We supply lifting drives to a large maker of care beds, whose yearly price talks now ask us for a cheaper drive for the backrest. We need a design for a right-angle electric linear actuator, a push rod with its own motor, for 30,000 beds a year.

1. **Load:** 2,000 N in push, 3,000 N for a moment if the bed jams. The bed's weight always presses on the rod; it pulls only in handling, at most 500 N.
2. **Travel:** 200 mm of stroke, with 380 mm between the pins when closed. It stops itself at both ends.
3. **Pace:** one full stroke under full load within 60 s; two minutes on in twenty.
4. **Holding:** 2,000 N stays up with the power off.
5. **Bed fittings:** at each end a 10 mm pin through a 6 mm lug, rounded to 9 mm about the pin. The pins are parallel. Nothing may reach more than 12 mm past either pin.
6. **Room:** up to 110 mm ahead of the rear pin, 140 mm wide and 85 mm high. From there forward the bed frame leaves a lane 40 mm wide and 55 mm high.
7. **Supply:** 24 V DC from the bed's control box, which reverses it, limits it to 4.3 A, and has the fuse and stop button. At most 70 W at full load. Six-pin DIN plug to IEC 60130-9.
8. **Surroundings:** bedrooms and wards, 5 to 45 °C, IP54.
9. **Mass:** at most 1.7 kg.
10. **Noise:** below 55 dB(A) at one metre.
11. **Life:** 10,000 double strokes at full load.
12. **Price:** 16 US dollars ex works, tooling apart.

The maker has CNC lathes and mills, presses, sheet-metal work, injection moulding and an assembly hall. Nearby suppliers do castings, forgings, extrusions, springs, rubber, plating, circuit boards, motors and bearings.

The designer's answer:

## What 2,000 N asks of the drive

The bed presses on the rod both ways, so the push path sets the strength. Pull is a handling load. The 3,000 N jam load sizes the stops and the thrust bearing; at the rear stop the bed's weight adds to it.

Of the 380 mm between pins, the stroke takes 200. The other 180 must hold the rear pivot, thrust bearing, gear, nut, rod guide and front pivot.

## Where the motor can go

A 24 V brushed motor of 38 W is about 42 mm across and 70 mm long.

| Layout | At the brief's limits | Verdict |
|---|---|---|
| In line behind the screw | adds 70 mm: about 450 mm between pins | too long |
| Beside the tube | 44 mm of tube and 42 mm of motor: 86 mm high, or 72 mm wide | 84 mm of covered motor and 18 mm of pivot leave 8 mm for gears before the lane |
| Across the screw, at the rear | 124 mm wide, all in the rear room | chosen |

A motor across the screw also gets its whole reduction from one worm stage. Its axis lies 19 mm above the screw. The length divides into 77 mm from rear pin to nut, 30 mm of nut, 200 mm of stroke, and 73 mm for the front stop, guide, cap and clevis.

## A screw that holds without a brake

A ball screw would need a smaller motor, but also a brake, which the price doesn't allow. A trapezoidal screw can hold by friction. With greased acetal on steel at a friction of 0.1, the friction angle on a 15° flank is 5.9°.

| Screw | Lead angle | Torque at 2,000 N | Friction below which it slips |
|---|---|---|---|
| Tr12 x 3 | 5.2° | 2.1 N m | 0.088 |
| Tr12 x 2 | 3.3° | 1.8 N m | 0.056 |

The 2 mm pitch wins on holding and on torque: 2,000 N x 5.5 mm x tan(3.3° + 5.9°) = 1.8 N m.

With the rod out, 212 mm of screw stands in compression between collar and nut. On its 9.5 mm root, pinned at both ends, it buckles at about 18 kN, six times the jam load.

The acetal thread can't be left to hold the bed alone: worn through or stripped, it would drop the backrest with the patient. So a steel safety nut runs on the screw 1 mm behind the acetal one. A thin skirt on the acetal nut grips it lightly, and two dogs inside the skirt keep it from turning. The steel nut bears nothing until the acetal thread gives way. Then the body of the acetal nut settles onto it, and the rod sinks by about the gap. Half a turn shifts the steel nut by 1 mm, so the gap can be set between 0.5 and 1.5 mm wherever its thread starts. With the rod in, it lies in the bore of the tube plug, so it costs no stroke and no longer screw.

At 3,000 N its thread shears at about 40 MPa, which is little for steel; the acetal face and skirt press on it with 64 MPa over 47 mm², to be tested. Steel on steel, at a friction of 0.15, needs 2.4 N m at the screw and 0.167 N m at the motor, above its rated 0.15. The drive then slows and runs hot; whether that is noticed in time is to be tested. Lifting also overloads the dogs: friction on the loaded faces holds 2,000 N x 0.1 x 7.1 mm = 1.4 N m, which leaves 1 N m, or 75 N on 0.8 mm² of each dog. That is over 90 MPa, and acetal yields at about 65, so the dogs must be made larger.

## Motor, worm and wheel

| Axis | Needs at 2,000 N | Has |
|---|---|---|
| Screw | 1.8 N m | 24:1 worm stage; 118 N at the teeth (1.8 / 0.0152) |
| Motor | 0.125 N m | 0.15 N m for two minutes in twenty |
| Thrust bearing | 2,000 N, 3,000 N in a jam | 3200 double-row bearing, static rating about 4 kN, to be confirmed |

At 0.125 N m the motor turns at about 2,775 rpm, which gives 2,775 / 24 x 2 / 60 = 3.85 mm/s. I count on 3.7 mm/s, or 54 s a stroke. The current is about 2.8 A, so 67 W.

The wheel is acetal, for quiet running on a steel worm. A plain helical wheel would touch the worm only at points. Half a throat lets the flanks wrap round the worm and bear along lines, and it still draws straight out of a mould. Moulding it onto its knurled steel hub also spares a hobbing operation, which serves the price. Root stress is estimated at 21 to 30 MPa, still to be tested.

## Keeping the thrust out of the housing

A push runs from clevis to rod, nut, screw collar, hub, bearing and rear mount. It bypasses the wheel's teeth and the housing. So the housing can be glass-filled nylon instead of die-cast aluminium, at about half the density and a lower price. Only the rear mount, which takes the load to the pin, is cast metal.

A pull does pass through the housing: bearing shoulder, then four screws, 125 N each at 500 N. So does the force on the rear stop if a switch fails: up to 3,000 N from the drive, and the bed's 2,000 N, which the rear mount presses through the bearing's outer ring. Shoulder and front wall then take up to 5,000 N each, to be tested.

## One extrusion that guides, stops and wires

The tube is egg-shaped, 30 x 44 mm with a 1.4 mm wall. Its round part guides the nut. Two ribs hold the nut's lug against 1.8 / 0.0123 = 146 N. Two ports take the end screws, and a slot in the ridge holds the limit-switch board. A plain round tube would need separate parts for these.

With the rod out, nut and rod guide still span 75 mm, which steadies it.

The nut's cam presses a sealed switch at each end. Switches this small break only 1 A, so they carry just the gate currents of two MOSFETs on a board at the motor's tail; the MOSFETs, which aren't drawn, break the motor current. An open switch stops one direction, and the rod can drive back. If a switch fails, the nut lands on acetal 3 mm further in or 2 mm further out. The rear stop then takes 3,000 N from the drive and 2,000 N from the bed on about 80 mm², or 63 MPa, to be tested; the front takes 3,000 N on 115 mm², 26 MPa.

## Pieces and how they are made

| Piece | Material | Process and what it asks |
|---|---|---|
| Gear housing | PA6-GF30 | moulded with slides, so drafted; bearing seat then bored |
| Side plate, cable retainer | PA6-GF30 | moulded |
| Motor cover | PC-ABS V0 | moulded; flame-retardant, round motor and board |
| Front cap | PC-ABS | moulded |
| Tube plug, rod guide, tip guide, clevis bushes | acetal | moulded; flats for the gates |
| Drive nut | acetal | moulded; both threads turned in one chucking |
| Worm wheel | acetal | moulded onto the hub |
| Wheel hub | 11SMnPb30 | turned, knurled, broached |
| Safety nut | 11SMnPb30 | turned, slot milled |
| Lead screw | C45 | turned, keyseat milled, flanks polished |
| Outer tube | 6063-T6 | extruded, sawn, ends milled, anodised |
| Push rod | 6063-T6 | drawn tube, tapped, anodised |
| Front clevis | 6061-T6 | turned, then bored and slotted |
| Rear mount | A380 | die-cast, pin hole drilled |
| Gaskets | nitrile sheet and sponge | die-cut |
| Cable grommet | TPE | moulded onto the lead |
| Two boards | FR4 | etched, soldered |

Bought: motor with worm shaft, thrust bearing, worm-tip bush, key, spring pins, switches, connectors, O-rings, screws, lock nut, washers, tape, label, and lead with plug.

## Leads and seals

The lead enters through a grommet under a screwed retainer. Its two cores turn down, follow a trough above the gears, and pass the motor to its board. A three-core lead joins that board to the switches.

O-rings seal the tube at both ends, the rod and the motor cover. Gaskets close the side and the rear. All are nitrile, which bears the gear grease.

## Assembly and service

1. Wheel with hub goes in from the open side, then the tube plug.
2. Screw, both nuts and rod go in as one unit; bearing and lock nut follow from behind.
3. The tube slides over the rod and is screwed from behind, before the rear mount closes those access holes.
4. Switch board, rod guide, cap and clevis follow from the front.
5. The leads are threaded while the motor's seat is open. The supply cores go through with bare terminals and get their plug afterwards.
6. The motor is turned into mesh and screwed down from the gear room; cover, grease and side plate follow.

For service, the cover opens to the board and the side plate to the gears. The clevis thread is bonded and lets go when heated.

## Check against the brief

| Need | Verdict |
|---|---|
| 1 Load | motor has 20% in hand at 2,000 N by calculation; push, jam and pull to be tested |
| 2 Travel | met as sized: 200 mm, pins 380 to 580 mm; stopping needs the MOSFETs, which aren't in the model yet; the switching points, within about 1 mm, to be tested |
| 3 Pace and duty | 54 s calculated cold; a winding 40 K hotter drops 1.5 V more, which makes it about 60 s, with no margin. The motor needs less winding resistance, as fewer turns alone would speed it up but soon draw more than 70 W; then to be tested hot |
| 4 Holding | locks by calculation if friction stays above 0.056; 0.1 is assumed, so it must be measured with the PTFE grease, run in; to be tested under vibration, and on the safety nut alone |
| 5 Fittings | met: parallel pins, 6.2 mm slots at least 10.2 mm deep behind the pin for the 9 mm lug, 10.2 mm holes, 10 mm past the rear pin, 9 mm past the front |
| 6 Room | met: 124 x 73 mm at the rear, ending 98 mm ahead of the pin; 34.6 x 48.6 mm in the lane |
| 7 Supply | DIN plug fitted; 67 W calculated cold; ferrite magnets 20 K warmer lose about 4%, which makes it about 70 W, with no margin. The motor also needs slightly more torque per ampere; then to be tested hot |
| 8 IP54, 5 to 45 °C | to be tested |
| 9 Mass | 1.45 kg estimated; to be weighed |
| 10 Noise | to be tested |
| 11 Life | to be tested |
| 12 Price | not shown: to be costed against 16 dollars before release; moulded housing, moulded wheel, friction holding and the many-purpose tube serve it |

Trade-offs I accept:

- The rating is for push. In pull the wheel bears on shorter flank lines, the mount screws hold in plastic, and only about 2 mm of metal, less at the rounded edge, lies ahead of the clevis eye.
- We cut the screw's thread on the lathe. Rolling would suit this volume better, but needs a machine or a supplier.
- The wheel's tooth form must be corrected from the first shots, because the hub hinders its shrinkage.
- The safety nut costs some of the price.

Still open: only a slower drive shows that the safety nut has taken over. It needs a plainer sign; the buyer is to be asked whether the control box can warn of the higher current.

design.py (build123d, millimetres) builds the pieces and their assembly, and ends with product, the parts list, where each made piece names the folder of its shop programs. Its other words: bodies: what moves as one, the first standing still; joins: how the copies of a body hold; joints: a tree, each at 0 in the pose drawn; couples: gears, screws, belts and cables; followers: pushed along until they touch; cables: drawn only; order: each copy with the way it comes from, and how far; show: about six seconds of the product at work; stands: false if it is held, hung or bolted down; mounted: what a wall, door or bench holds; in_place: wound, tied or threaded where it sits; carries: the load of its use; yearly: how many are made in a year; spec: the ratings, loads, sizes and flows of such a product; drives: what moves each axis; tools: tool points with their payload; tolerances: datums, sizes and fits that matter, by piece. Part 1 of 2:

FILE: design.py
"""Right-angle electric linear actuator: 24 V, 2000 N, 200 mm stroke, 380 mm between the pins, 2 minutes on in 20."""
import collections
import functools
import math

from build123d import *


# ---------------------------------------------------------------- sizes
# The screw axis runs along y and the worm axis along x; they cross over y = 0.
# Heights are above the screw axis. Along the tube, a name in _AT is a distance from the worm axis toward the rod end.
STROKE = 200
FRONT_OVERRUN, REAR_OVERRUN = 2, 3  # from each limit switch to its hard stop
DRAFT = 0.7  # degrees, on moulded walls
SLOPE = math.tan(math.radians(DRAFT))

# gear housing
FRONT_AT, STEP_AT, SOCKET_AT = 28, 30, 54
REAR = 26
LEFT, RIM = -19.5, 17.2
BOTTOM, STEP, TOP, RIDGE = -21.5, 31, 30, 34.7
AXIS_Z = -BOTTOM
WALL, FRONT_WALL = 3, 3.2
RIDGE_HALF, ROOF_FROM = 7.8, 7.8
SOCKET_R, SOCKET_ROUND, SOCKET_EDGE = 19, 2.5, 1.6
GRIP_WIDTH, GRIP_LOW, GRIP_HIGH = 3, (10, 170, 230, 310), (30, 90, 150)  # ribs that hold the tube in its socket: degrees round its two arcs
CORING_D, CORING_AT, CORING_Z = 2.6, 37, 31.6
REAR_ROUND, HEEL_ROUND, EDGE_ROUND = 8, 4, 2
COLLAR_R, COLLAR_FROM, COLLAR_BLEND, COLLAR_DROP, SEAM, SEAM_BAND = 27, -7, 7, 5.5, -23, 1.5
SPIGOT_R, SPIGOT_SEAT_R, SPIGOT_BORE_R, SPIGOT_STEP, SPIGOT_END = 25.3, 24.3, 23, -25, -29
BLOCK_Y, BLOCK_TOP, BLOCK_CORING = 7.5, 17.2, (-19.4, -17.4)  # bearing block
SHOULDER_D, ACCESS_D = 24, 6.2
TROUGH_TOP, TROUGH_END, TROUGH_R, RAIL_WAY_TURN, SUPPLY_WAY_TURN = 33, 11, 20.6, 12, 42  # wire ways past the gears
WHEEL_RELIEF = 0.8  # in the left wall
PLATE_SCREWS = [(-13, 24.5), (19.4, 24.4), (-22, -15.5), (9.3, -15.5)]  # (y, z)
MOUNT_SCREW_PITCH = 26.4
PILOT_SMALL, PILOT_LARGE, CLEAR_SMALL, CLEAR_LARGE = 2.3, 2.8, 3.2, 3.9  # for ST2.9 and ST3.5
BOSS_R = 3

# side plate and gaskets
GASKET, GASKET_FITTED, GASKET_WIDTH = 1.5, 1.15, 3
SPONGE_FITTED = 1  # the side gasket is sponge, soft enough to leave the plate flat between its screws
PLATE_THICK = 2.9
NOTCH_D, NOTCH_AT = 3, (23.8, 27.8)  # for prising the plate off
LIP, LIP_WALL = 2, 1.5
BUSH_D, BUSH_LENGTH, BUSH_FLOOR = 8, 5, 0.5  # sintered bush 5 x 8 x 5 at the worm's tip
STAKE, STAKE_BORE = 0.8, 6.6  # lip over that bush

# outer tube: an egg section with two screw ports, two guide ribs and a slot for the switch rail
TUBE_R, TUBE_TOP, TUBE_RIDGE_R = 15, 29, 8
TUBE_WALL = 1.4
TUBE_AT, TUBE_LENGTH = 29.2, 276.5
TUBE_END_AT = TUBE_AT + TUBE_LENGTH
PORT_X, PORT_Z = 6.4, 18.5
PORT_R, PORT_SLIT = 2.4, 1.4
RIB_X, RIB_Z, RIB_THICK = 7.2, 11.6, 1.4
SLOT_Z, SLOT_HEIGHT, SLOT_LIP_X, SLOT_X = 24, 1.5, 3.4, 4.8
WINDOW_Z, WINDOW = 23.4, (7.6, 5)  # for the rail's tongue and its socket
TUBE_RING_CORD, TUBE_RING_GAP, TUBE_RING_SEAT = 1.5, 1.2, 2.8  # an O-ring is pressed in round the tube, in the mouths of socket and cap
SLEEVE_D, SLEEVE_AT, PLUG_STOP_AT = 20, 13.6, 30  # tube plug

# front cap, rod guide, rod and clevis
CAP_AT, CAP_LENGTH, CAP_WALL, CAP_FACE = 312.5, 30, 2.2, 2.1
WIPER_CORD, WIPER_SEAT_D, WIPER_SEAT = 2, 28.3, 2.5
GUIDE_FLANGE, GUIDE_LENGTH = CAP_AT - CAP_FACE - WIPER_SEAT - TUBE_END_AT, 8
SEAL_WASHER, CAP_SINK_D, CAP_SINK = (3, 6, 0.6), 6.4, 1.4
ROD_D, ROD_BORE, ROD_AT, ROD_LENGTH = 25, 19, 47, 274
ROD_THREAD, ROD_PITCH, ROD_THREAD_LENGTH = 20, 1, 18  # M20 x 1 in both ends
LOCK_PIN_D, LOCK_PIN_LENGTH, LOCK_PIN_AT, LOCK_HOLE = 2.5, 5, 11, 5.05  # two spring pins lock the rod on the nut
CLEVIS_AT = ROD_AT + ROD_LENGTH
CLEVIS_LENGTH, CLEVIS_ROUND, CLEVIS_PIN, CLEVIS_SLOT, CLEVIS_SLOT_DEPTH = 24, 2.5, 15, 6.2, 20
CLEVIS_SPIGOT = 14
PIN_HOLE, EYE_D, EYE_LENGTH = 10.2, 13, 9.4  # both ends take a 10 mm clevis pin and a 6 mm lug
EYE_X = CLEVIS_SLOT / 2 + 0.1
BARB, BARB_Z, EYE_GROOVE_D, EYE_GROOVE = 0.35, 5.4, 14, 2  # a barb round each bush snaps into a groove of the eye
EYE_GROOVE_X = EYE_X + BARB_Z + 0.1 - EYE_GROOVE / 2
PIN_DISTANCE = 380  # closed

# rear mount
MOUNT_HALF, MOUNT_FLANGE, MOUNT_LOBE = 17.2, 4, 25
MOUNT_PIN = PIN_DISTANCE - CLEVIS_AT - CLEVIS_PIN - REAR
MOUNT_ROOM, MOUNT_FLOOR, MOUNT_EAR_R, MOUNT_EAR_X, MOUNT_DRAFT = 4.6, 7.8, 10, 10, 2

# lead screw Tr12 x 2 (ISO 2904), which locks by itself, and its nut
SCREW_D, LEAD, SCREW_ROOT_D, FLANK, GROOVE_TIP = 12, 2, 9.5, 15, 0.65
NUT_BORE, NUT_ROOT_D = 10, 12.5
NUT_AT = PLUG_STOP_AT + REAR_OVERRUN
NUT_D, NUT_LENGTH, NUT_HEAD = 26.8, 30, ROD_AT - NUT_AT
NUT_BODY_D, NUT_FLANGE, NUT_RIB, NUT_RIBS = 18, 3, 2.4, (0, 45, 90, 135, 180)  # the head is a thick sleeve with ribs, and a flange under the rod
LUG_WIDTH, LUG_TOP, CAM_WIDTH, CAM_FOOT, CAM_TOP, CAM_RAMP = 14, 13.4, 2.6, 12.7, 14.5, NUT_FLANGE
LUG_WEB = 1.8
NUT_CREST, NUT_WAIST = NUT_HEAD - CAM_RAMP, 19  # where the halves of its mould meet, outside and in the bore
SAFETY_D, SAFETY_LENGTH, SAFETY_GAP = 15.4, 5.5, 1  # steel nut behind the drive nut, which settles onto it if its own thread gives way
SAFETY_AT = NUT_AT - SAFETY_GAP - SAFETY_LENGTH
SAFETY_SEAT_D, SKIRT_D, SKIRT = 14.3, 15.8, 4.5  # a skirt on the drive nut grips the safety nut's front
DOG_X, DOG_THICK, DOG_WIDTH, DOG = 7, 1, 4, 2.2  # two dogs inside the skirt keep the safety nut from turning
COLLAR_AT, RELIEF_AT, THREAD_AT = 20.5, 22.5, 26
THREAD_END_AT = NUT_AT + NUT_LENGTH + STROKE + FRONT_OVERRUN
TIP_D, TIP_LENGTH, TIP_GUIDE_D, TIP_TAP, TIP_TAP_DEPTH = 9, 7, ROD_BORE - 0.4, 5, 11
TIP_WASHER = 5.3, 15, 2  # DIN 7349: it takes the thrust at the front hard stop
HUB_BORE, HUB_D, KNURL_D, KNURL_EDGE = 10.5, 16, 21, (0.3, 0.8)
SEAT_D = HUB_BORE - 0.03
KEY, KEY_LENGTH, KEY_AT, KEYSEAT, KEYWAY = 3, 16, 6, 1.8, 1.4  # DIN 6885 A, a size under the usual one for this seat, to spare the hub's wall
BEARING_BORE, BEARING_D, BEARING_WIDTH, BEARING_Y = 10, 30, 14, 10  # 3200, two rows in angular contact: it takes the thrust both ways
TAIL_Y, TAIL_PITCH = 30, 1  # M10 x 1 for the lock nut

# worm stage
MODULE, TEETH, CENTRES, PRESSURE_ANGLE, BACKLASH = 1.25, 24, 19, 20, 0.12
HELIX_ANGLE, WHEEL_WIDTH = 9.5, 10
SHIFT, WHEEL_D, WHEEL_CHAMFER = 0.4, 33.6, 0.5  # the shift and stub tips make the acetal teeth short and thick, and the steel thread thinner
WHEEL_BACKLASH, TIP_CLEARANCE, ROOT_ROUND = 0.1, 0.35, 0.3
WHEEL_PITCH_D = MODULE * TEETH / math.cos(math.radians(HELIX_ANGLE))
FACE_ANGLE = math.atan(math.tan(math.radians(PRESSURE_ANGLE)) / math.cos(math.radians(HELIX_ANGLE)))  # pressure angle in the wheel's plane
THICKER = 2 * SHIFT * MODULE * math.tan(FACE_ANGLE)
WORM_LEAD = math.pi * WHEEL_PITCH_D / TEETH
WORM_D, WORM_ROOT_D, WORM_LENGTH = 9, 4.3, 18  # rolled on the motor's shaft
WORM_GROOVE_TIP = WORM_LEAD / 2 + THICKER + BACKLASH - (2 * CENTRES - WHEEL_PITCH_D - WORM_ROOT_D) * math.tan(FACE_ANGLE)
SHAFT_D, JOURNAL_D = 8, 5
THROAT_R, THROAT_ROOT_R = JOURNAL_D / 2 + 0.1, WORM_D / 2 + TIP_CLEARANCE  # the wheel's tips and roots about the worm's axis; the journal passes the tips on its way in
GAP_WRAP = 66  # degrees round the worm, to where a tooth gap has left the rim
FLANK_STRAIGHT = 1.5  # from the wheel's middle, where each flank lies along the mould's pull

# motor (lengths from its mounting face) and its cover
MOTOR_D, MOTOR_LENGTH, MOTOR_PILOT, MOTOR_FRONT = 42, 70, 13, 8.5
DRIVE_BEARING, DRIVE_BEARING_AT = (SHAFT_D, 19, 6), 1  # 698, fast both ways on shaft and can: it takes the worm's thrust
STACK_D, STACK_AT, STACK_LENGTH = 26, 14.5, 37
MOTOR_SCREW_R, MOTOR_SCREW_TURN = 12.5, 162
POST_R, POST, TAIL_TURN = 16, 3, -62
TAPE_AT, TAPE_WIDTH, TAPE = 40, 12, 0.1  # holds the wires on the can
TERMINALS = [(-7, -16), (7, -16)]
COVER_MOUTH, COVER_LENGTH, COVER_WALL, COVER_DRAFT, COVER_ROUND = LEFT - SEAM + 0.5, 80, 2.4, 1, 4
COVER_BORE_R = 25.5
LABEL_FROM, LABEL_LENGTH, LABEL_ANGLE, LABEL_TURN = 1.5, 31, 100, 52

# boards
BOARD = 1.6
MOTOR_BOARD_D, MOTOR_BOARD_FLAT, MOTOR_BOARD_AT = 40, 13, MOTOR_LENGTH + POST
# A flat connector: ways, pitch, half width, solder tails, back, mouth, height, height of the contacts, wire. The rail's plug and the supply's bare terminals pass the housing's wire ways
Connector = collections.namedtuple("Connector", "ways pitch half tail back mouth height contact wire")
SUPPLY = Connector(2, 2, 4, -3.4, -2.8, 4.2, 2, 1.15, 1.5)  # Molex Pico-Lock 2.0
SIGNAL = Connector(3, 1, 2.5, -2, -1.6, 2.6, 2.9, 1.45, 0.8)  # JST SH
SUPPLY_PLACE, LIMIT_PLACE, CONTACT, PLUG_OUT = (-5.3, 7.6), (6, 9.2), 0.3, 2
RAIL_WIDTH, RAIL_THICK, RAIL_AT, TONGUE_WIDTH, TONGUE = 9.2, 1.2, 25.6, 7, 3.8  # the rail is shut in between tube plug and rod guide
RAIL_LENGTH, RAIL_SOCKET_Y = TUBE_END_AT - RAIL_AT - 0.2, 3.5
RAIL_Z = SLOT_Z + SLOT_HEIGHT - 0.1  # its back
# Omron D2HW, made to be worked by a cam: it opens 0.6 to 1 mm in, and its plunger goes 2.1 mm
SWITCH, SWITCH_PINS, BOOT, PLUNGER, PLUNGER_D, PLUNGER_TRAVEL, PLUNGER_OFF = (5.3, 13.3, 7), 5.08, 8.8, 11.2, 1.7, 2.1, 3.7
PLUNGER_AT = (NUT_AT + CAM_RAMP, NUT_AT + NUT_CREST + STROKE)  # the switch opens on the ramp, and the nut coasts to the crest's edge
PRESSED = CAM_TOP - (RAIL_Z - RAIL_THICK - PLUNGER)

# cable outlet
CABLE_D, CABLE_Y, CABLE_Z, CORE_D = 5, -14, 47, SUPPLY.wire
PEDESTAL_TOP, OUTLET_X = 39, (-6.4, 6)
RETAINER_R, RETAINER_WALL, RETAINER_FRONT, RETAINER_FLANGE, RETAINER_SCREW_Y = 5, 1.4, -26.5, 3, -22.7
SLEEVE_END, SLEEVE_RIBS = -18, 3
BUNG_X, BUNG_DEPTH, BUNG_SQUEEZE = -5.5, 2.8, 0.25  # the grommet's bung in the pedestal
SHEATH_END, TURN_X, TURN_R, CORE_APART = -4, -5.5, 7.7, 0.8  # where the cores turn down and back

DOWN = (Align.CENTER, Align.CENTER, Align.MAX)
UP = (Align.CENTER, Align.CENTER, Align.MIN)


# ---------------------------------------------------------------- shared sketches
def egg(grow=0.0):
    """The tube's outline, grown all round."""
    big, small, rise = TUBE_R + grow, TUBE_RIDGE_R + grow, TUBE_TOP - TUBE_RIDGE_R
    s = (big - small) / rise
    c = math.sqrt(1 - s * s)
    with BuildSketch() as outline:
        with BuildLine():
            ThreePointArc((-big * c, big * s), (0, -big), (big * c, big * s))
            Line((big * c, big * s), (small * c, rise + small * s))
            ThreePointArc((small * c, rise + small * s), (0, rise + small), (-small * c, rise + small * s))
            Line((-small * c, rise + small * s), (-big * c, big * s))
        make_face()
    return outline.sketch


def patch(u0, u1, v0, v1, radius=0.0):
    """A rectangle by its sides."""
    with BuildSketch() as area:
        with Locations(((u0 + u1) / 2, (v0 + v1) / 2)):
            if radius:
                RectangleRounded(u1 - u0, v1 - v0, radius)
            else:
                Rectangle(u1 - u0, v1 - v0)
    return area.sketch


def half_section(*points):
    """(r, z) points of a turned shape, in the plane XZ."""
    with BuildSketch(Plane.XZ) as section:
        Polygon(*points, align=None)
    return section.sketch


def thread_turn(bottom_r, open_r, tip, flank, lead):
    """One right-hand turn of a thread's groove, from +X at z = 0."""
    mouth = tip + 2 * abs(open_r - bottom_r) * math.tan(math.radians(flank))
    with BuildPart() as turn:
        with BuildSketch(Plane.XZ):
            Polygon((bottom_r, -tip / 2), (open_r, -mouth / 2), (open_r, mouth / 2), (bottom_r, tip / 2), align=None)
        with BuildLine():
            Helix(lead, lead, bottom_r)
        sweep(is_frenet=True)
    return turn.part


def socket_flank():
    """Where the socket's flank leaves its round bottom."""
    angle = math.atan2(RIDGE, RIDGE_HALF) - math.acos(SOCKET_R / math.hypot(RIDGE, RIDGE_HALF))
    return SOCKET_R * math.cos(angle), SOCKET_R * math.sin(angle)


def plate_outline(shrink=0.0):
    """The housing's rim, in (y, z)."""
    with BuildSketch() as outline:
        add(patch(-FRONT_AT + 0.2 + shrink, REAR - shrink, BOTTOM + 0.2 + shrink, TOP - shrink))
        front, rear = outline.vertices().group_by(Axis.X)
        low, high = rear.sort_by(Axis.Y)
        fillet(high, REAR_ROUND + 0.5 - shrink)
        fillet(low, max(HEEL_ROUND - shrink, 1))
        fillet(front, max(EDGE_ROUND + 0.5 - shrink, 1))
    return outline.sketch


def mount_outline():
    """The rear mount's flange; its lobe covers the access holes to the tube screws."""
    with BuildSketch() as outline:
        Polygon((-MOUNT_HALF, -MOUNT_HALF), (MOUNT_HALF, -MOUNT_HALF), (MOUNT_HALF, MOUNT_HALF - 1), (PORT_X + 3, MOUNT_LOBE),
                (-PORT_X - 3, MOUNT_LOBE), (-MOUNT_HALF, MOUNT_HALF - 1), align=None)
        fillet(outline.vertices(), 4)
    return outline.sketch


def tube_seat():
    """Covers the whole end of the tube; a flat at the ridge takes the gate."""
    with BuildSketch() as seat:
        add(egg(-0.05))
        add(patch(-TUBE_R, TUBE_R, TUBE_TOP - 0.45, TUBE_TOP + 1), mode=Mode.SUBTRACT)
        with Locations(*PORTS):
            Circle(CLEAR_SMALL / 2, mode=Mode.SUBTRACT)
    return seat.sketch


def ring_seat():
    """Room for a tube O-ring, from a mouth at z = 0 inward along +Z, with its lead-in."""
    with BuildPart() as seat:
        extrude(egg(TUBE_RING_GAP), TUBE_RING_SEAT)
        extrude(egg(TUBE_RING_GAP + 0.15), 0.5, taper=20)
    return seat.part


def grommet_bung(shrink=0.0):
    """Where the grommet enters the pedestal, in (x, y) from the cable's axis."""
    return patch(BUNG_X + shrink, OUTLET_X[1] - RETAINER_WALL - 0.1 - shrink, 0.1 + shrink - GROMMET_R, GROMMET_R - 0.1 - shrink, 1.8 - shrink)


PORTS = [(-PORT_X, PORT_Z), (PORT_X, PORT_Z)]
MOUNT_SCREWS = [(i * MOUNT_SCREW_PITCH / 2, k * MOUNT_SCREW_PITCH / 2) for i in (-1, 1) for k in (-1, 1)]
POSTS = [(-POST_R, 0), (POST_R, 0)]
ACROSS_MOTOR = Plane((LEFT, 0, CENTRES), x_dir=(0, -1, 0), z_dir=(-1, 0, 0))  # the motor's seat
ACROSS_REAR = Plane.XZ.offset(-REAR)
ACROSS_FRONT = Plane.XZ.offset(FRONT_AT)
RETAINER_SCREW_X = sum(OUTLET_X) / 2
GROMMET_R = RETAINER_R - RETAINER_WALL


# ---------------------------------------------------------------- gear housing
@functools.cache
def housing_skin():
    foot_x, foot_z = socket_flank()
    with BuildPart() as head:  # roofed part, over the wheel
        with BuildSketch(ACROSS_REAR) as roof:
            Polygon((LEFT + 2, 0), (RIM, 0), (RIM, TOP), (ROOF_FROM, RIDGE), (LEFT + 2, RIDGE), align=None)
            fillet(roof.vertices().group_by(Axis.Y)[-1].sort_by(Axis.X)[-1], REAR_ROUND + 0.5)
        extrude(amount=REAR + FRONT_AT)
        fillet([e for e in head.faces().sort_by(Axis.Y)[-1].edges() if e.center().Z > TOP], REAR_ROUND)
        with BuildSketch(Plane.XZ) as flank:  # the socket's left flank runs on into the collar; behind it, roof and collar meet
            Polygon((LEFT, 0), (-foot_x, 0), (-foot_x, foot_z), (-RIDGE_HALF, RIDGE), (0, RIDGE), (0, RIDGE + 1), (LEFT, RIDGE + 1), align=None)
            fillet(flank.vertices().sort_by_distance((-RIDGE_HALF, RIDGE))[0], SOCKET_ROUND)
        extrude(amount=FRONT_AT, mode=Mode.SUBTRACT)
    with BuildPart() as body:
        with BuildSketch(ACROSS_REAR):
            Polygon((LEFT, BOTTOM - LEFT * SLOPE), (0, BOTTOM), (RIM, BOTTOM + RIM * SLOPE), (RIM, 1), (0, 1), (0, STEP), (LEFT, STEP + LEFT * SLOPE), align=None)
        extrude(amount=REAR + FRONT_AT)
        rear = body.faces().sort_by(Axis.Y)[-1].edges().sort_by(Axis.Z)
        fillet(rear[-1], REAR_ROUND)
        fillet(rear[:2], HEEL_ROUND)
        add(head.part)
        with BuildSketch():  # draft on the front wall
            Polygon((LEFT, REAR), (LEFT, -FRONT_AT - LEFT * SLOPE), (0, -FRONT_AT), (RIM, -FRONT_AT + RIM * SLOPE), (RIM, REAR), align=None)
        extrude(amount=2 * RIDGE, both=True, mode=Mode.INTERSECT)
        with BuildSketch(Plane.YZ) as nose:  # round lower front edge
            add(patch(-FRONT_AT - 0.05, REAR + 1, BOTTOM - 0.05, 2 * RIDGE))
            fillet(nose.vertices().group_by(Axis.X)[0].sort_by(Axis.Y)[0], EDGE_ROUND + 1)
        extrude(amount=RIDGE, both=True, mode=Mode.INTERSECT)
        extrude(Plane.YZ * patch(-STEP_AT, 1 - FRONT_AT, 0, STEP), LEFT, taper=DRAFT)  # step in front of the collar
    with BuildPart() as collar:  # carries the motor cover, and slopes down to the roof
        back, band = LEFT - COLLAR_FROM, LEFT - SEAM - SEAM_BAND
        revolve(half_section((0, back - 1), (COLLAR_R - COLLAR_DROP, back), (COLLAR_R + 0.1, back + COLLAR_BLEND), (COLLAR_R, band), (COLLAR_R - 0.4, band),
                             (COLLAR_R - 0.4, LEFT - SEAM), (SPIGOT_R, LEFT - SEAM), (SPIGOT_R, LEFT - SPIGOT_STEP),
                             (SPIGOT_SEAT_R, LEFT - SPIGOT_STEP), (SPIGOT_SEAT_R, LEFT - SPIGOT_END - 0.5), (SPIGOT_SEAT_R - 0.3, LEFT - SPIGOT_END),
                             (0, LEFT - SPIGOT_END)), Axis.Z)
        fillet(collar.edges().filter_by(GeomType.CIRCLE).sort_by(SortBy.RADIUS)[-1], 3)
        with BuildSketch(Plane.XZ):  # flat for the rear mount
            Polygon((-REAR, -2), (-COLLAR_R - 1, -1.8), (-COLLAR_R - 1, back - 2), (-REAR, back - 2), align=None)
        extrude(amount=COLLAR_R + 1, both=True, mode=Mode.SUBTRACT)
    with BuildPart() as socket:
        with BuildSketch(ACROSS_FRONT.offset(-0.4)) as section:
            with BuildLine():
                Polyline((foot_x, foot_z), (RIDGE_HALF, RIDGE), (-RIDGE_HALF, RIDGE), (-foot_x, foot_z))
                ThreePointArc((-foot_x, foot_z), (0, -SOCKET_R), (foot_x, foot_z))
            make_face()
            fillet(section.vertices().group_by(Axis.Y)[-1], SOCKET_ROUND)
        extrude(amount=SOCKET_AT - FRONT_AT + 0.4)
        fillet(socket.faces().sort_by(Axis.Y)[0].edges(), SOCKET_EDGE)
        extrude(patch(RIM, SOCKET_R + 1, 0.1 - FRONT_AT, 0), RIDGE, both=True, mode=Mode.SUBTRACT)  # clears the side plate
    with BuildPart() as skin:
        add([body.part, socket.part, ACROSS_MOTOR * collar.part])
        with BuildSketch(Plane.XY.offset(RIDGE - 1)):  # pedestal of the cable outlet
            add(patch(OUTLET_X[0] - 0.2, OUTLET_X[1] + 0.4, RETAINER_FRONT - 0.3, CABLE_Y + RETAINER_R + 0.2, 1))
        extrude(amount=PEDESTAL_TOP - RIDGE + 1, taper=1)
        for way in (-1, 1):  # a cored hole in each flank of the socket
            with Locations(Plane((way * 2 * WALL, -CORING_AT, CORING_Z), z_dir=(way, 0, 0))):
                Cone(CORING_D / 2 - 0.1, CORING_D / 2, 2 * WALL, align=UP, mode=Mode.SUBTRACT)
    return skin.part


@functools.cache
def gear_room():
    deep = RIM - LEFT - WALL
    with BuildPart() as room:
        with BuildSketch(Plane.YZ.offset(RIM)):
            add(patch(FRONT_WALL - FRONT_AT, REAR - WALL, BOTTOM + FRONT_WALL, TOP - WALL, 1.5))
            add(patch(BLOCK_Y, REAR + 5, BOTTOM - 5, BLOCK_TOP, 1.5), mode=Mode.SUBTRACT)
            (y1, z1), (y2, z2), (y3, z3), (y4, z4) = PLATE_SCREWS
            add(patch(FRONT_WALL - FRONT_AT, y1 - BOSS_R, 0, TOP - 1.4, 1.2))
            add(patch(y1 - BOSS_R, y1 + BOSS_R, z1 - BOSS_R, TOP + 5, BOSS_R - 0.1), mode=Mode.SUBTRACT)
            add(patch(y2 - BOSS_R, REAR + 5, z2 - BOSS_R, TOP + 5, BOSS_R), mode=Mode.SUBTRACT)
            add(patch(-FRONT_AT - 5, y3 + BOSS_R, BOTTOM - 5, z3 + BOSS_R, BOSS_R), mode=Mode.SUBTRACT)
            add(patch(y4 - BOSS_R, REAR + 5, BOTTOM - 5, z4 + BOSS_R, BOSS_R), mode=Mode.SUBTRACT)
        extrude(amount=-deep, taper=DRAFT)
        extrude(Plane.YZ.offset(LEFT + WALL) * patch(-WHEEL_WIDTH / 2 - 1.5, WHEEL_WIDTH / 2 + 1.5, -8.5, 8.5, 1.5), -WHEEL_RELIEF, taper=30)
        with BuildSketch(Plane.YZ.offset(RIM)):
            with Locations(*PLATE_SCREWS):
                Circle(PILOT_SMALL / 2)
        extrude(amount=-8.5)
    return room.part


@functools.cache
def left_corings():  # take the lumps out of the screw bosses and the bearing block
    with BuildPart() as corings:
        with BuildSketch(Plane.YZ.offset(LEFT)):
            for (y, z), (dy, dz), d in zip(PLATE_SCREWS, ((0, 0.8), (0.1, 1), (-0.6, -0.6)), (3.6, 4.4, 4.6)):
                with Locations((y + dy, z + dz)):
                    Circle(d / 2)
        extrude(amount=RIM - LEFT - 10.5, taper=DRAFT)
        with BuildSketch(Plane.YZ.offset(LEFT)):
            add(patch(BEARING_Y, REAR - WALL, -16, -9, 1))
            add(patch(BEARING_Y, 19, 6.5, 15.5, 1))
        extrude(amount=2.5, taper=2)
    return corings.part


@functools.cache
def motor_room():
    mouth, pocket, trough = LEFT - SPIGOT_END, LEFT - COLLAR_FROM + WALL, LEFT - TROUGH_END
    bore_r, floor, ceiling = SPIGOT_BORE_R - mouth * SLOPE, TOP - CENTRES - 0.4, TROUGH_TOP - CENTRES
    slope_r = COLLAR_R - COLLAR_DROP - 1.2  # under the collar's slope
    with BuildPart() as trough_room:
        with BuildSketch(Plane.YZ):
            Polygon((floor, 0), (floor - trough * SLOPE, trough), (floor + 1.6, trough), (ceiling - 0.3, trough + 4.5), (ceiling, pocket), (ceiling, 0), align=None)
        extrude(amount=COLLAR_R, both=True)
        revolve(half_section((0, trough), (bore_r + trough * SLOPE, trough), (bore_r, 0), (0, 0)), Axis.Z, mode=Mode.INTERSECT)
        # Its front keeps a wall to the pockets under the cable retainer, and to the foot of the collar's slope
        revolve(half_section((COLLAR_R, trough), (TROUGH_R + trough * SLOPE, trough), (TROUGH_R, 0), (COLLAR_R, 0)), Axis.Z, 90, mode=Mode.SUBTRACT)
    with BuildPart() as room:
        corner = pocket + bore_r - slope_r
        revolve(half_section((0, pocket), (slope_r, pocket), (bore_r + corner * SLOPE, corner), (SPIGOT_BORE_R, mouth), (0, mouth)), Axis.Z)
        with BuildSketch(Plane.YZ):  # the motor's seat, and the wire pocket over it
            Polygon((-COLLAR_R, mouth), (-COLLAR_R, 0), (floor, 0), (floor - pocket * SLOPE, pocket), (COLLAR_R, pocket), (COLLAR_R, mouth), align=None)
        extrude(amount=COLLAR_R, both=True, mode=Mode.INTERSECT)
        with BuildSketch(Plane.XY.offset(pocket)):  # two ribs clip the supply cores to the bore while the motor goes in
            with Locations(Rot(0, 0, SUPPLY_WAY_TURN)):
                with Locations(*[(SPIGOT_BORE_R, side * (CORE_APART + CORE_D / 2 + 0.65)) for side in (-1, 1)]):
                    Rectangle(3.6, 1.5)
        extrude(amount=mouth - pocket - 1, taper=0.5, mode=Mode.SUBTRACT)
        add(trough_room.part)
        with BuildSketch():
            Circle((MOTOR_PILOT + 0.05) / 2)
            with PolarLocations(MOTOR_SCREW_R, 2, MOTOR_SCREW_TURN):
                Circle(1.7)
            with PolarLocations(bore_r - 1.8, 1, RAIL_WAY_TURN):  # way for the rail's lead and its plug
                RectangleRounded(3.2, 5.6, 0.8)
        extrude(amount=-WALL)
    return ACROSS_MOTOR * room.part


@functools.cache
def socket_bore():
    deep, mouth = SOCKET_AT - FRONT_AT, Plane.XZ.offset(SOCKET_AT)
    with BuildSketch() as ribs:
        for z, r, turns in ((0, TUBE_R, GRIP_LOW), (TUBE_TOP - TUBE_RIDGE_R, TUBE_RIDGE_R, GRIP_HIGH)):
            with Locations(*[Pos(0, z) * Rot(0, 0, turn) * Pos(r, 0) for turn in turns]):
                Rectangle(3, GRIP_WIDTH)
        add(egg(), mode=Mode.SUBTRACT)
    with BuildPart() as bore:
        extrude(mouth * egg(0.2 + deep * SLOPE), -deep, taper=DRAFT)
        with BuildSketch(mouth):  # relief under the socket's thick shoulders
            add(egg(TUBE_RING_GAP - 0.02))
            add(patch(-TUBE_R, TUBE_R, TUBE_TOP - TUBE_RIDGE_R / 2, RIDGE), mode=Mode.INTERSECT)
        extrude(amount=-deep, taper=0.5)
        extrude(mouth * ribs.sketch, -deep, mode=Mode.SUBTRACT)
        extrude(mouth.offset(-TUBE_RING_SEAT) * egg(0.35), -1.2, taper=20)  # lead-in
        add(mouth * Rot(0, 180, 0) * ring_seat())
        with BuildSketch(ACROSS_FRONT):
            Circle((SLEEVE_D + 0.1) / 2)
            with Locations(*PORTS):
                Circle(CLEAR_SMALL / 2)
            with Locations((0, WINDOW_Z)):
                RectangleRounded(*WINDOW, 0.6)
        extrude(amount=-FRONT_WALL - 0.6)
    return bore.part


@functools.cache
def rear_bores():
    deep, r = REAR - BEARING_Y, BEARING_D / 2
    with BuildPart() as bores:
        revolve(half_section((0, 0), (r + 0.5, 0), (r, 0.6), (r, deep), (SHOULDER_D / 2, deep), (SHOULDER_D / 2 - 0.1, REAR - BLOCK_Y + 0.6),
                             (0, REAR - BLOCK_Y + 0.6)), Axis.Z)
        with Locations(*PORTS):
            Cone(ACCESS_D / 2, ACCESS_D / 2 - 0.2, REAR - BLOCK_Y + 0.6, align=UP)
        with Locations(*MOUNT_SCREWS):
            Cylinder(PILOT_LARGE / 2, 14.3, align=UP)
        with BuildSketch():  # coring round the bearing
            add(patch(LEFT + 2.5, -1, *BLOCK_CORING, 0.9))
            add(patch(1, 7, *BLOCK_CORING, 0.9))
            add(patch(LEFT + 1.5, LEFT + 3.7, -8, -5, 1))
        extrude(amount=REAR - BLOCK_Y - 0.5, taper=DRAFT)
        extrude(patch(8.5, RIM - 2.5, *BLOCK_CORING, 0.9), deep - 2, taper=DRAFT)
        extrude(patch(LEFT + 1.8, LEFT + 4, 6.5, 10.5, 1), 5, taper=DRAFT)
    return ACROSS_REAR * bores.part


@functools.cache
def outlet_bores():
    with BuildPart() as bores:
        with BuildSketch(Plane.XY.offset(PEDESTAL_TOP)):
            add(patch(-4.4, 3.6, CABLE_Y - 2.4, CABLE_Y + 2.4, 1))
        extrude(amount=TROUGH_TOP - 1 - PEDESTAL_TOP, taper=1)
        extrude(Pos(0, CABLE_Y, PEDESTAL_TOP) * grommet_bung(BUNG_SQUEEZE), -BUNG_DEPTH - 0.2)
        with Locations((RETAINER_SCREW_X, RETAINER_SCREW_Y, PEDESTAL_TOP)):
            Cylinder(PILOT_SMALL / 2, 8, align=DOWN)
        with BuildSketch(Plane.XY.offset(PEDESTAL_TOP)):  # coring under the retainer's flange
            add(patch(OUTLET_X[0] + 1.1, OUTLET_X[1] - 0.9, RETAINER_FRONT + 1, CABLE_Y - 5.5, 0.6))
            with Locations((RETAINER_SCREW_X, RETAINER_SCREW_Y)):
                Circle(2.5, mode=Mode.SUBTRACT)
                Rectangle(2.6, 10, mode=Mode.SUBTRACT)
        extrude(amount=TOP - PEDESTAL_TOP, taper=DRAFT)
    return bores.part


def make_gear_housing():
    with BuildPart() as housing:
        add(housing_skin())
        for hollow in (gear_room, motor_room, left_corings, socket_bore, rear_bores, outlet_bores):
            add(hollow(), mode=Mode.SUBTRACT)
    return housing.part


def side_plate_moulding():
    with BuildPart() as plate:
        extrude(Plane.XY.offset(SPONGE_FITTED) * plate_outline(), PLATE_THICK - SPONGE_FITTED, taper=2)
        fillet(plate.faces().sort_by(Axis.Z)[-1].edges(), 0.8)
        extrude(plate_outline(GASKET_WIDTH + 0.1), SPONGE_FITTED)  # seats on the bosses, inside the gasket
        with BuildSketch():
            for y, z in PLATE_SCREWS:
                with Locations((y, z + math.copysign(2, z))):
                    SlotOverall(CLEAR_SMALL + 4.4, CLEAR_SMALL + 0.4, rotation=90)
        extrude(amount=SPONGE_FITTED, mode=Mode.SUBTRACT)
        with BuildSketch():  # lip that sets the plate in the opening
            y0, y1, z0, z1 = FRONT_WALL - FRONT_AT + 0.1, BLOCK_Y - 0.1, BOTTOM + FRONT_WALL + 0.1, TOP - WALL - 0.1
            add(patch(y0, y0 + LIP_WALL, -11, 21))
            add(patch(y1 - LIP_WALL, y1, -11, 8))
            add(patch(-17, 3, z0, z0 + LIP_WALL))
            add(patch(-9, -5, z1 - LIP_WALL, z1))
            add(patch(5, 15, z1 - LIP_WALL, z1))
        extrude(amount=-LIP, taper=3)
        with Locations((0, CENTRES)):  # boss of the worm's tip bush
            Cone(BUSH_D / 2 + 1.8, BUSH_D / 2 + 2, BUSH_FLOOR + BUSH_LENGTH + STAKE, align=DOWN)
            with Locations((0, 0, -BUSH_FLOOR)):
                Cylinder((BUSH_D - 0.06) / 2, BUSH_LENGTH + STAKE, align=DOWN, mode=Mode.SUBTRACT)
            with Locations((0, 0, 0.5)):
                Cylinder(JOURNAL_D / 2 + 0.5, 1, align=DOWN, mode=Mode.SUBTRACT)
        with Locations(*[(y, z, PLATE_THICK) for y, z in PLATE_SCREWS]):
            CounterSinkHole(CLEAR_SMALL / 2, 2.9, PLATE_THICK, 90)
        with Locations((*NOTCH_AT, SPONGE_FITTED)):
            Cone(NOTCH_D / 2, NOTCH_D / 2 + 0.1, PLATE_THICK, align=UP, mode=Mode.SUBTRACT)
    return plate.part


def make_side_plate():
    with BuildPart() as plate:
        add(side_plate_moulding())
        with BuildSketch(Plane.XY.offset(-BUSH_FLOOR - BUSH_LENGTH)):  # lip, heat-staked over the bush
            with Locations((0, CENTRES)):
                Circle(BUSH_D / 2 + 0.5)
                Circle(STAKE_BORE / 2, mode=Mode.SUBTRACT)
        extrude(amount=-STAKE)
    return plate.part


def make_side_gasket():
    with BuildPart() as gasket:
        with BuildSketch():
            add(plate_outline())
            add(plate_outline(GASKET_WIDTH), mode=Mode.SUBTRACT)
        extrude(amount=GASKET)
    return gasket.part


# ---------------------------------------------------------------- rear mount
def mount_casting():
    face, reach = GASKET_FITTED + MOUNT_FLANGE, REAR - BEARING_Y - BEARING_WIDTH
    lean = math.tan(math.radians(MOUNT_DRAFT))
    tall = MOUNT_PIN + MOUNT_EAR_R
    with BuildPart() as ears:
        with BuildSketch(Plane.YZ):
            with BuildLine():
                foot = MOUNT_EAR_R + (MOUNT_PIN - face) * lean
                Polyline((MOUNT_EAR_R, MOUNT_PIN), (foot, face), (-foot, face), (-MOUNT_EAR_R, MOUNT_PIN))
                ThreePointArc((-MOUNT_EAR_R, MOUNT_PIN), (0, tall), (MOUNT_EAR_R, MOUNT_PIN))
            make_face()
        extrude(amount=MOUNT_EAR_X + 1, both=True)
        with BuildSketch(Plane.XZ) as fork:
            open_by = (tall - MOUNT_FLOOR) * lean * 0.6
            Polygon((CLEVIS_SLOT / 2, MOUNT_FLOOR), (CLEVIS_SLOT / 2 + open_by, tall), (MOUNT_EAR_X - (tall - face) * lean * 0.6, tall), (MOUNT_EAR_X, face),
                    (0, face), (0, MOUNT_FLOOR), align=None)
            mirror(about=Plane.YZ)
            fillet([v for v in fork.vertices() if abs(v.Y - MOUNT_FLOOR) < 0.01 and abs(v.X) > 1], 1)
        extrude(amount=MOUNT_EAR_R + 1, both=True, mode=Mode.INTERSECT)
    with BuildPart() as mount:
        extrude(Plane.XY.offset(GASKET_FITTED) * mount_outline(), MOUNT_FLANGE, taper=3)
        fillet(mount.faces().sort_by(Axis.Z)[-1].edges(), 0.8)
        r = BEARING_D / 2 - 0.1  # the spigot presses on the bearing's outer ring
        revolve(half_section((0, -reach), (r - 0.5, -reach), (r - 0.1, -reach + 0.4), (r, GASKET_FITTED), (r, face), (r - 1.5, MOUNT_FLOOR), (0, MOUNT_FLOOR)), Axis.Z)
        add(ears.part)
        revolve(half_section((0, -reach), (SHOULDER_D / 2, -reach), (SHOULDER_D / 2 - 0.5, MOUNT_ROOM - 1.7), (SHOULDER_D / 2 - 2.2, MOUNT_ROOM), (0, MOUNT_ROOM)), Axis.Z, mode=Mode.SUBTRACT)
        with Locations(*[(x, y, GASKET_FITTED) for x, y in MOUNT_SCREWS]):
            Cone(CLEAR_LARGE / 2, CLEAR_LARGE / 2 + 0.25, MOUNT_FLANGE, align=UP, mode=Mode.SUBTRACT)
    return mount.part


def make_rear_mount():
    with BuildPart() as mount:
        add(mount_casting())
        with Locations(Plane.YZ * Pos(0, MOUNT_PIN)):
            Cylinder(PIN_HOLE / 2, 3 * MOUNT_EAR_X, mode=Mode.SUBTRACT)
    return mount.part


def make_rear_gasket():
    with BuildPart() as gasket:
        with BuildSketch():
            add(mount_outline())
            Circle(BEARING_D / 2, mode=Mode.SUBTRACT)
            with Locations(*MOUNT_SCREWS):
                Circle(CLEAR_LARGE / 2 - 0.15, mode=Mode.SUBTRACT)
        extrude(amount=GASKET)
    return gasket.part


# ---------------------------------------------------------------- tube and what closes it
def tube_section():
    with BuildSketch() as fittings:  # right half
        with Locations((PORT_X, PORT_Z)):
            Circle(PORT_R)
        add(patch(PORT_X, TUBE_R, PORT_Z - PORT_R, PORT_Z + PORT_R))
        add(patch(SLOT_LIP_X, TUBE_R, SLOT_Z - RIB_THICK, SLOT_Z, 0.4))
        add(patch(SLOT_X, TUBE_R, SLOT_Z, TUBE_TOP))
        add(patch(SLOT_LIP_X, TUBE_R, SLOT_Z + SLOT_HEIGHT, TUBE_TOP, 0.4))
        add(patch(RIB_X, TUBE_R, RIB_Z, RIB_Z + RIB_THICK, 0.4))
        with Locations((PORT_X, PORT_Z)):
            Circle(PILOT_SMALL / 2, mode=Mode.SUBTRACT)
            Rectangle(PORT_R + 1, PORT_SLIT, rotation=225, align=(Align.MIN, Align.CENTER), mode=Mode.SUBTRACT)
        mirror(about=Plane.YZ)
    with BuildSketch() as void:
        add(egg(-TUBE_WALL))
        add(fittings.sketch, mode=Mode.SUBTRACT)
    with BuildSketch() as section:
        add(egg())
        add(void.sketch, mode=Mode.SUBTRACT)
    return section.sketch


def make_outer_tube():
    with BuildPart() as tube:
        extrude(tube_section(), TUBE_LENGTH)
    return tube.part


def make_tube_plug():  # its flat face is the rear hard stop, for the nut's sleeve and ribs
    plate, stop, back = TUBE_AT - FRONT_AT, PLUG_STOP_AT - FRONT_AT, SLEEVE_AT - FRONT_AT
    r, bore, rim = SLEEVE_D / 2, HUB_D / 2 + 0.08, TUBE_R - 1.7
    with BuildPart() as plug:
        with BuildSketch():
            add(tube_seat())
            with Locations((0, WINDOW_Z)):
                RectangleRounded(*WINDOW, 0.6, mode=Mode.SUBTRACT)
        extrude(amount=plate)
        revolve(half_section((0, back), (r - 0.6, back), (r - 0.15, back + 0.5), (r, -WALL), (r, 0), (r, plate), (rim, plate), (rim - 0.05, stop - 0.4),
                             (rim - 0.45, stop), (0, stop)), Axis.Z)
        revolve(half_section((0, back), (bore + 0.4, back), (bore, back + 0.4), (bore, back + 6.5), (bore + 0.15, stop), (0, stop)), Axis.Z, mode=Mode.SUBTRACT)
    return plug.part


def make_rod_guide():
    r, bore = TUBE_R - TUBE_WALL - 0.06, ROD_D / 2 + 0.1
    with BuildPart() as guide:
        extrude(tube_seat(), GUIDE_FLANGE)
        revolve(half_section((0, -GUIDE_LENGTH), (r - 0.3, -GUIDE_LENGTH), (r - 0.09, -GUIDE_LENGTH + 0.5), (r, 0), (0, 0)), Axis.Z)
        revolve(half_section((0, -GUIDE_LENGTH), (bore + 0.1, -GUIDE_LENGTH), (bore, GUIDE_FLANGE), (0, GUIDE_FLANGE)), Axis.Z, mode=Mode.SUBTRACT)
    return guide.part


def make_front_cap():
    deep = CAP_LENGTH - CAP_FACE - WIPER_SEAT
    mouth, floor = Plane.XY.offset(-CAP_LENGTH), Plane.XY.offset(-CAP_FACE - WIPER_SEAT)
    with BuildPart() as cap:
        extrude(mouth * egg(CAP_WALL + 0.1), CAP_LENGTH, taper=DRAFT)
        fillet(cap.faces().sort_by(Axis.Z)[-1].edges(), 0.8)
        extrude(mouth * egg(0.2 + deep * SLOPE), deep, taper=DRAFT, mode=Mode.SUBTRACT)
        add(mouth * ring_seat(), mode=Mode.SUBTRACT)
        with Locations(floor):  # the wiper's seat
            Cylinder(WIPER_SEAT_D / 2, WIPER_SEAT, align=UP, mode=Mode.SUBTRACT)
        with BuildSketch(floor):  # coring
            add(patch(-2.3, 2.3, TUBE_R + 0.6, PORT_Z + 5, 1))
            add(patch(-4.4, 4.4, PORT_Z + 4, TUBE_TOP - 2, 2))
        extrude(amount=WIPER_SEAT, taper=2, mode=Mode.SUBTRACT)
        Cone(ROD_D / 2 + 0.35, ROD_D / 2 + 0.45, CAP_FACE, align=DOWN, mode=Mode.SUBTRACT)
        with Locations(*PORTS):
            CounterBoreHole(CLEAR_SMALL / 2, CAP_SINK_D / 2, CAP_SINK, CAP_FACE + WIPER_SEAT)
    return cap.part


# ---------------------------------------------------------------- rod
def lock_holes(z):  # drilled through rod and nut together, once they are screwed home
    r = LOCK_PIN_D / 2
    with BuildPart() as hole:
        revolve(half_section((0, 0), (r, 0), (r, -LOCK_HOLE), (0, -LOCK_HOLE - 0.6 * r)), Axis.Z)
    return [Pos(0, 0, z) * Rot(0, turn, 0) * Pos(0, 0, ROD_D / 2) * hole.part for turn in (90, -90)]


def make_push_rod():
    r, bore, thread = ROD_D / 2, ROD_BORE / 2, ROD_THREAD / 2
    with BuildPart() as rod:
        revolve(half_section((thread, 0), (r, 0), (r, ROD_LENGTH), (thread, ROD_LENGTH), (thread, ROD_LENGTH - ROD_THREAD_LENGTH), (bore, ROD_LENGTH - ROD_THREAD_LENGTH),
                             (bore, ROD_THREAD_LENGTH), (thread, ROD_THREAD_LENGTH)), Axis.Z)
        chamfer(rod.edges().filter_by(GeomType.CIRCLE).group_by(SortBy.RADIUS)[-1], 0.3)
        add(lock_holes(LOCK_PIN_AT), mode=Mode.SUBTRACT)
    return rod.part


def make_front_clevis():
    r, thread = ROD_D / 2, ROD_THREAD / 2
    with BuildPart() as clevis:
        revolve(half_section((0, -CLEVIS_SPIGOT), (thread - 0.8, -CLEVIS_SPIGOT), (thread, -CLEVIS_SPIGOT + 0.8), (thread, -2), (thread - 0.8, -2), (thread - 0.8, 0),
                             (r, 0), (r, CLEVIS_LENGTH), (0, CLEVIS_LENGTH)), Axis.Z)
        fillet(clevis.faces().sort_by(Axis.Z)[-1].edges(), CLEVIS_ROUND)
        with Locations((0, 0, CLEVIS_LENGTH)):
            Box(CLEVIS_SLOT, 2 * ROD_D, CLEVIS_SLOT_DEPTH, align=DOWN, mode=Mode.SUBTRACT)
        with Locations(Plane.YZ * Pos(0, CLEVIS_PIN)):
            Cylinder(EYE_D / 2, 2 * ROD_D, mode=Mode.SUBTRACT)
            with Locations(*[(0, 0, side * EYE_GROOVE_X) for side in (-1, 1)]):
                Cylinder(EYE_GROOVE_D / 2, EYE_GROOVE, mode=Mode.SUBTRACT)
    return clevis.part


def make_clevis_bush():
    r, crest, bore = EYE_D / 2 + 0.04, EYE_D / 2 + BARB, PIN_HOLE / 2
    with BuildPart() as bush:
        revolve(half_section((bore, 0), (r - 0.35, 0), (r, 0.7), (r, BARB_Z - 1.8), (crest, BARB_Z - 0.5), (crest, BARB_Z), (r, BARB_Z), (r, EYE_LENGTH - 1.2),
                             (r - 0.03, EYE_LENGTH), (bore + 0.09, EYE_LENGTH)), Axis.Z)
        with Locations(Plane.YZ * Pos(0, -EYE_X)):  # its end follows the clevis
            Cylinder(ROD_D / 2 - 0.05, 2 * EYE_D, mode=Mode.INTERSECT)
        extrude(patch(-r, r, -crest - 1, -r - 0.06), EYE_LENGTH, mode=Mode.SUBTRACT)  # a flat on the barb takes the gate
    return bush.part

def nut_head():
    r, body, flange = NUT_D / 2, NUT_BODY_D / 2, NUT_HEAD - NUT_FLANGE
    crest = Plane.XY.offset(NUT_CREST)
    with BuildPart() as head:
        revolve(half_section((0, 0), (body - 0.15, 0), (body, flange), (r, flange), (r, NUT_HEAD), (0, NUT_HEAD)), Axis.Z)
        with BuildSketch(Plane.XY.offset(flange)):  # ribs that slide in the tube's bore
            with Locations(*[Rot(0, 0, -turn) for turn in NUT_RIBS]):
                Rectangle(r, NUT_RIB, align=(Align.MIN, Align.CENTER))
        extrude(amount=-flange, taper=DRAFT)
        revolve(half_section((0, 0), (r - 0.6, 0), (r - 0.13, 0.5), (r, NUT_CREST), (r - 0.05, NUT_HEAD - 0.5), (r - 0.45, NUT_HEAD), (0, NUT_HEAD)), Axis.Z, mode=Mode.INTERSECT)
        with BuildSketch(Plane.YZ):  # a flat keeps the gate off the tube's bore, and another lies under the switches' plungers
            Polygon((-r - 1, 0), (0.5 - r, 0), (0.4 - r, NUT_CREST), (0.46 - r, NUT_HEAD), (-r - 1, NUT_HEAD), align=None)
            Polygon((r + 1, 0), (r + 1, NUT_HEAD), (CAM_FOOT - 0.06, NUT_HEAD), (CAM_FOOT, NUT_CREST), (CAM_FOOT - 0.1, 0), align=None)
        extrude(amount=r, both=True, mode=Mode.SUBTRACT)
        with BuildSketch() as cheeks:  # the lug's two cheeks run between the tube's guide ribs
            add(patch(LUG_WIDTH / 2 - NUT_RIB, LUG_WIDTH / 2, body - 4.5, LUG_TOP, 0.5))
            mirror(about=Plane.YZ)
        extrude(crest * cheeks.sketch, 0.5 - NUT_CREST, taper=0.5)
        extrude(crest * cheeks.sketch, CAM_RAMP, taper=4)
        web = patch((NUT_RIB - LUG_WIDTH) / 2, (LUG_WIDTH - NUT_RIB) / 2, CAM_FOOT - LUG_WEB, CAM_FOOT)  # ties both cheeks to the cam, so that all three take the screw's torque
        extrude(crest * web, 0.5 - NUT_CREST, taper=0.5)
        seat, skirt = SAFETY_SEAT_D / 2, SKIRT_D / 2
        revolve(half_section((seat, 0.5), (skirt, 0.5), (skirt, 0), (skirt - 0.05, -SKIRT), (seat + 0.1, -SKIRT), (seat, 0.2 - SKIRT)), Axis.Z)
        for x in (-DOG_X, DOG_X):  # dogs for the safety nut
            extrude(Plane.XY.offset(0.5) * patch(x - DOG_THICK / 2, x + DOG_THICK / 2, -DOG_WIDTH / 2, DOG_WIDTH / 2), -DOG - 0.5, taper=DRAFT)
        with BuildPart():  # cam for the limit switches
            with BuildSketch(Plane.YZ):
                Polygon((body - 1, 0), (CAM_FOOT, 0), (CAM_TOP, CAM_RAMP), (CAM_TOP, NUT_CREST), (CAM_FOOT, NUT_HEAD), (body - 1, NUT_HEAD), align=None)
            extrude(amount=CAM_WIDTH / 2, both=True)
            with BuildSketch(Plane.XZ):
                Polygon((0, 0), (CAM_WIDTH / 2 - 0.12, 0), (CAM_WIDTH / 2, NUT_CREST), (CAM_WIDTH / 2 - 0.06, NUT_HEAD), (0, NUT_HEAD), align=None)
                mirror(about=Plane.YZ)
            extrude(amount=-CAM_TOP, mode=Mode.INTERSECT)
    return head.part


def nut_bore(stock=0.0):  # countersunk at both ends of the thread
    bore, mouth = NUT_BORE / 2, NUT_ROOT_D / 2 + 0.15
    with BuildPart() as hole:
        revolve(half_section((0, 0), (mouth, 0), (bore, 1), (bore - stock, NUT_WAIST), (bore, NUT_LENGTH - 1), (mouth, NUT_LENGTH), (0, NUT_LENGTH)), Axis.Z)
    return hole.part


def make_drive_nut():
    groove = thread_turn(NUT_ROOT_D / 2, NUT_BORE / 2 - 0.2, GROOVE_TIP, FLANK, LEAD)
    thread, relief = ROD_THREAD / 2, NUT_HEAD + 2
    with BuildPart() as nut:
        add(nut_head())
        revolve(half_section((0, NUT_HEAD), (thread - 0.8, NUT_HEAD), (thread - 0.8, relief), (thread, relief), (thread, NUT_LENGTH - 0.8), (thread - 0.8, NUT_LENGTH), (0, NUT_LENGTH)), Axis.Z)
        add(nut_bore(), mode=Mode.SUBTRACT)
        with Locations(*[(0, 0, k * LEAD) for k in range(-2, NUT_LENGTH // LEAD + 1)]):
            add(groove, mode=Mode.SUBTRACT)
        add(lock_holes(NUT_HEAD + LOCK_PIN_AT), mode=Mode.SUBTRACT)
    return nut.part


def make_safety_nut():  # its thread is in step with the drive nut's, and a little wider
    r, bore, mouth, end = SAFETY_D / 2, NUT_BORE / 2, NUT_ROOT_D / 2 + 0.15, SAFETY_LENGTH
    seat, shoulder = SAFETY_SEAT_D / 2 + 0.01, SAFETY_LENGTH - SKIRT
    groove = thread_turn(NUT_ROOT_D / 2, bore - 0.2, GROOVE_TIP + 0.2, FLANK, LEAD)
    with BuildPart() as nut:
        revolve(half_section((mouth, 0), (r - 0.3, 0), (r, 0.3), (r, shoulder), (seat, shoulder), (seat, end), (mouth, end), (bore, end - 1), (bore, 1)), Axis.Z)
        with Locations(*[(0, 0, end + SAFETY_GAP + k * LEAD) for k in range(-4, 0)]):
            add(groove, mode=Mode.SUBTRACT)
        with Locations((0, 0, end)):  # slot for the dogs
            Box(2 * SAFETY_D, DOG_WIDTH, DOG + 0.2, align=DOWN, mode=Mode.SUBTRACT)
    return nut.part


# ---------------------------------------------------------------- screw and worm stage
def make_lead_screw():
    r, root, seat, journal, tip = SCREW_D / 2, SCREW_ROOT_D / 2 - 0.1, SEAT_D / 2, BEARING_BORE / 2, TIP_D / 2
    end = THREAD_END_AT + TIP_LENGTH
    groove = thread_turn(SCREW_ROOT_D / 2, r + 0.3, GROOVE_TIP, FLANK, LEAD)
    with BuildPart() as thread:
        revolve(half_section((0, THREAD_AT), (r, THREAD_AT), (r, THREAD_END_AT - 1), (r - 1, THREAD_END_AT), (0, THREAD_END_AT)), Axis.Z)
        with Locations(*[(0, 0, THREAD_AT + (k - 2) * LEAD) for k in range(round((THREAD_END_AT - THREAD_AT) / LEAD) + 3)]):
            add(groove, mode=Mode.SUBTRACT)
    with BuildPart() as screw:
        revolve(half_section((0, -TAIL_Y), (journal - 0.8, -TAIL_Y), (journal, -TAIL_Y + 0.8), (journal, -BEARING_Y + 0.5), (seat, -BEARING_Y + 1.5), (seat, COLLAR_AT),
                             (r, COLLAR_AT), (r, RELIEF_AT), (root, RELIEF_AT), (root, THREAD_AT), (0, THREAD_AT)), Axis.Z)
        with BuildSketch(Plane.XZ.offset(KEYSEAT - seat)):
            with Locations((0, KEY_AT)):
                SlotOverall(KEY_LENGTH, KEY, rotation=90)
        extrude(amount=-KEY, mode=Mode.SUBTRACT)
        add(thread.part)
        revolve(half_section((0, THREAD_END_AT), (tip, THREAD_END_AT), (tip, end - 0.4), (tip - 0.4, end), (0, end)), Axis.Z)
        revolve(half_section((0, end), (TIP_TAP / 2, end), (TIP_TAP / 2, end - TIP_TAP_DEPTH), (2.1, end - TIP_TAP_DEPTH), (2.1, end - TIP_TAP_DEPTH - 3),
                             (0, end - TIP_TAP_DEPTH - 4.26)), Axis.Z, mode=Mode.SUBTRACT)
    return screw.part


def make_tip_guide():
    r, bore = TIP_GUIDE_D / 2, TIP_D / 2 + 0.05
    with BuildPart() as guide:
        revolve(half_section((bore + 0.4, 0), (r - 0.5, 0), (r, 0.5), (r - 0.08, TIP_LENGTH - 0.5), (r - 0.5, TIP_LENGTH), (bore, TIP_LENGTH), (bore, 0.4)), Axis.Z)
        with BuildSketch(Plane.YZ):  # a flat takes the gate and lets the rod breathe
            Polygon((-r - 1, 0), (0.45 - r, 0), (0.45 - r, 2), (0.5 - r, TIP_LENGTH), (-r - 1, TIP_LENGTH), align=None)
        extrude(amount=r, both=True, mode=Mode.SUBTRACT)
    return guide.part


def make_wheel_hub():
    r, bore, knurl, half = HUB_D / 2, HUB_BORE / 2, KNURL_D / 2, WHEEL_WIDTH / 2
    with BuildPart() as hub:
        revolve(half_section((bore, -BEARING_Y), (r, -BEARING_Y), (r, -half), (knurl, -half), (knurl, half - KNURL_EDGE[1]), (knurl - KNURL_EDGE[0], half), (r, half),
                             (r, COLLAR_AT - 1), (r - 0.4, COLLAR_AT), (bore + 0.2, COLLAR_AT), (bore, COLLAR_AT - 0.2)), Axis.Z)
        with BuildSketch(Plane.XY.offset(-BEARING_Y)):
            add(patch(0, bore + KEYWAY, -KEY / 2, KEY / 2))
        extrude(amount=BEARING_Y + COLLAR_AT, mode=Mode.SUBTRACT)
    return hub.part


def flank_point(r, z, side, reach):
    """The furthest that the worm's thread comes to one side, at radius r in the plane z, as it rolls through the gap on +X. Side -1 lifts the load."""
    pitch_r, level = WHEEL_PITCH_D / 2, max(z, side * FLANK_STRAIGHT)
    span, angles = math.acos((CENTRES - reach) / r), []
    for k in range(-100, 101):
        roll = span * k / 100
        below = CENTRES - r * math.cos(roll)
        half = (WORM_LEAD / 2 - THICKER + WHEEL_BACKLASH) / 2 + (CENTRES - pitch_r - math.hypot(below, level)) * math.tan(FACE_ANGLE)
        along = side * (half + (level - z) * SLOPE) + WORM_LEAD * math.atan2(level, below) / math.tau
        angles.append(roll + (along - r * math.sin(roll)) / pitch_r)
    angle = max(angles) if side > 0 else min(angles)
    return Vector(r * math.cos(angle), r * math.sin(angle))


def tooth_gap():
    """In front of the worm's axis it wraps round the worm; behind, it runs out straight, with draft."""
    steps = [k / 5 for k in range(6)]
    with BuildPart() as gap:
        for k in range(-6, 7):
            wrap = math.radians(GAP_WRAP * k / 6)
            z = THROAT_ROOT_R * (math.sin(wrap) if k > 0 else wrap)
            reach = THROAT_ROOT_R * math.cos(wrap) if k > 0 else THROAT_ROOT_R - z * SLOPE
            root_r = CENTRES - reach
            form_r, over_r = root_r + ROOT_ROUND, WHEEL_D / 2 + 1
            right, left = ([flank_point(form_r + (over_r - form_r) * step * (1 + step) / 2, z, side, reach) for step in steps] for side in (-1, 1))
            with BuildSketch(Plane.XY.offset(z)):
                with BuildLine():
                    flanks = [Edge.make_spline(points, parameters=steps) for points in (right, left)]
                    add(flanks)
                    Line(right[-1], left[-1])
                    Bezier(right[0], *[flank @ 0 - (flank % 0) * ROOT_ROUND * 4 / 3 for flank in flanks], left[0])
                make_face()
        loft()
    return gap.part


def make_worm_wheel():
    # Half-throated: its flanks envelop the worm and bear along lines. The open ends of the teeth are straight, for a mould with no turning core
    r, knurl, half, throat = WHEEL_D / 2, KNURL_D / 2, WHEEL_WIDTH / 2, CENTRES - THROAT_R
    land = half - WHEEL_CHAMFER
    gap = tooth_gap()
    with BuildPart() as wheel:
        with BuildSketch(Plane.XZ):
            Polygon((knurl, -half), (throat - WHEEL_CHAMFER, -half), (throat - land * SLOPE, -land), (throat, 0), (r - land * SLOPE, 0), (r, land), (r - WHEEL_CHAMFER, half),
                    (knurl - KNURL_EDGE[0], half), (knurl, half - KNURL_EDGE[1]), align=None)
            with Locations((CENTRES, 0)):
                Circle(THROAT_R, mode=Mode.SUBTRACT)
        revolve(axis=Axis.Z)
        with PolarLocations(0, TEETH, 180 / TEETH):
            add(gap, mode=Mode.SUBTRACT)
    return wheel.part


# ---------------------------------------------------------------- motor cover and cable outlet
def cover_r(z):
    """Outside radius, z from the mouth."""
    return COLLAR_R - z * math.tan(math.radians(COVER_DRAFT))


WELL_FLOOR = MOTOR_BOARD_AT + BOARD - COVER_MOUTH  # the wells clamp the motor board onto its posts
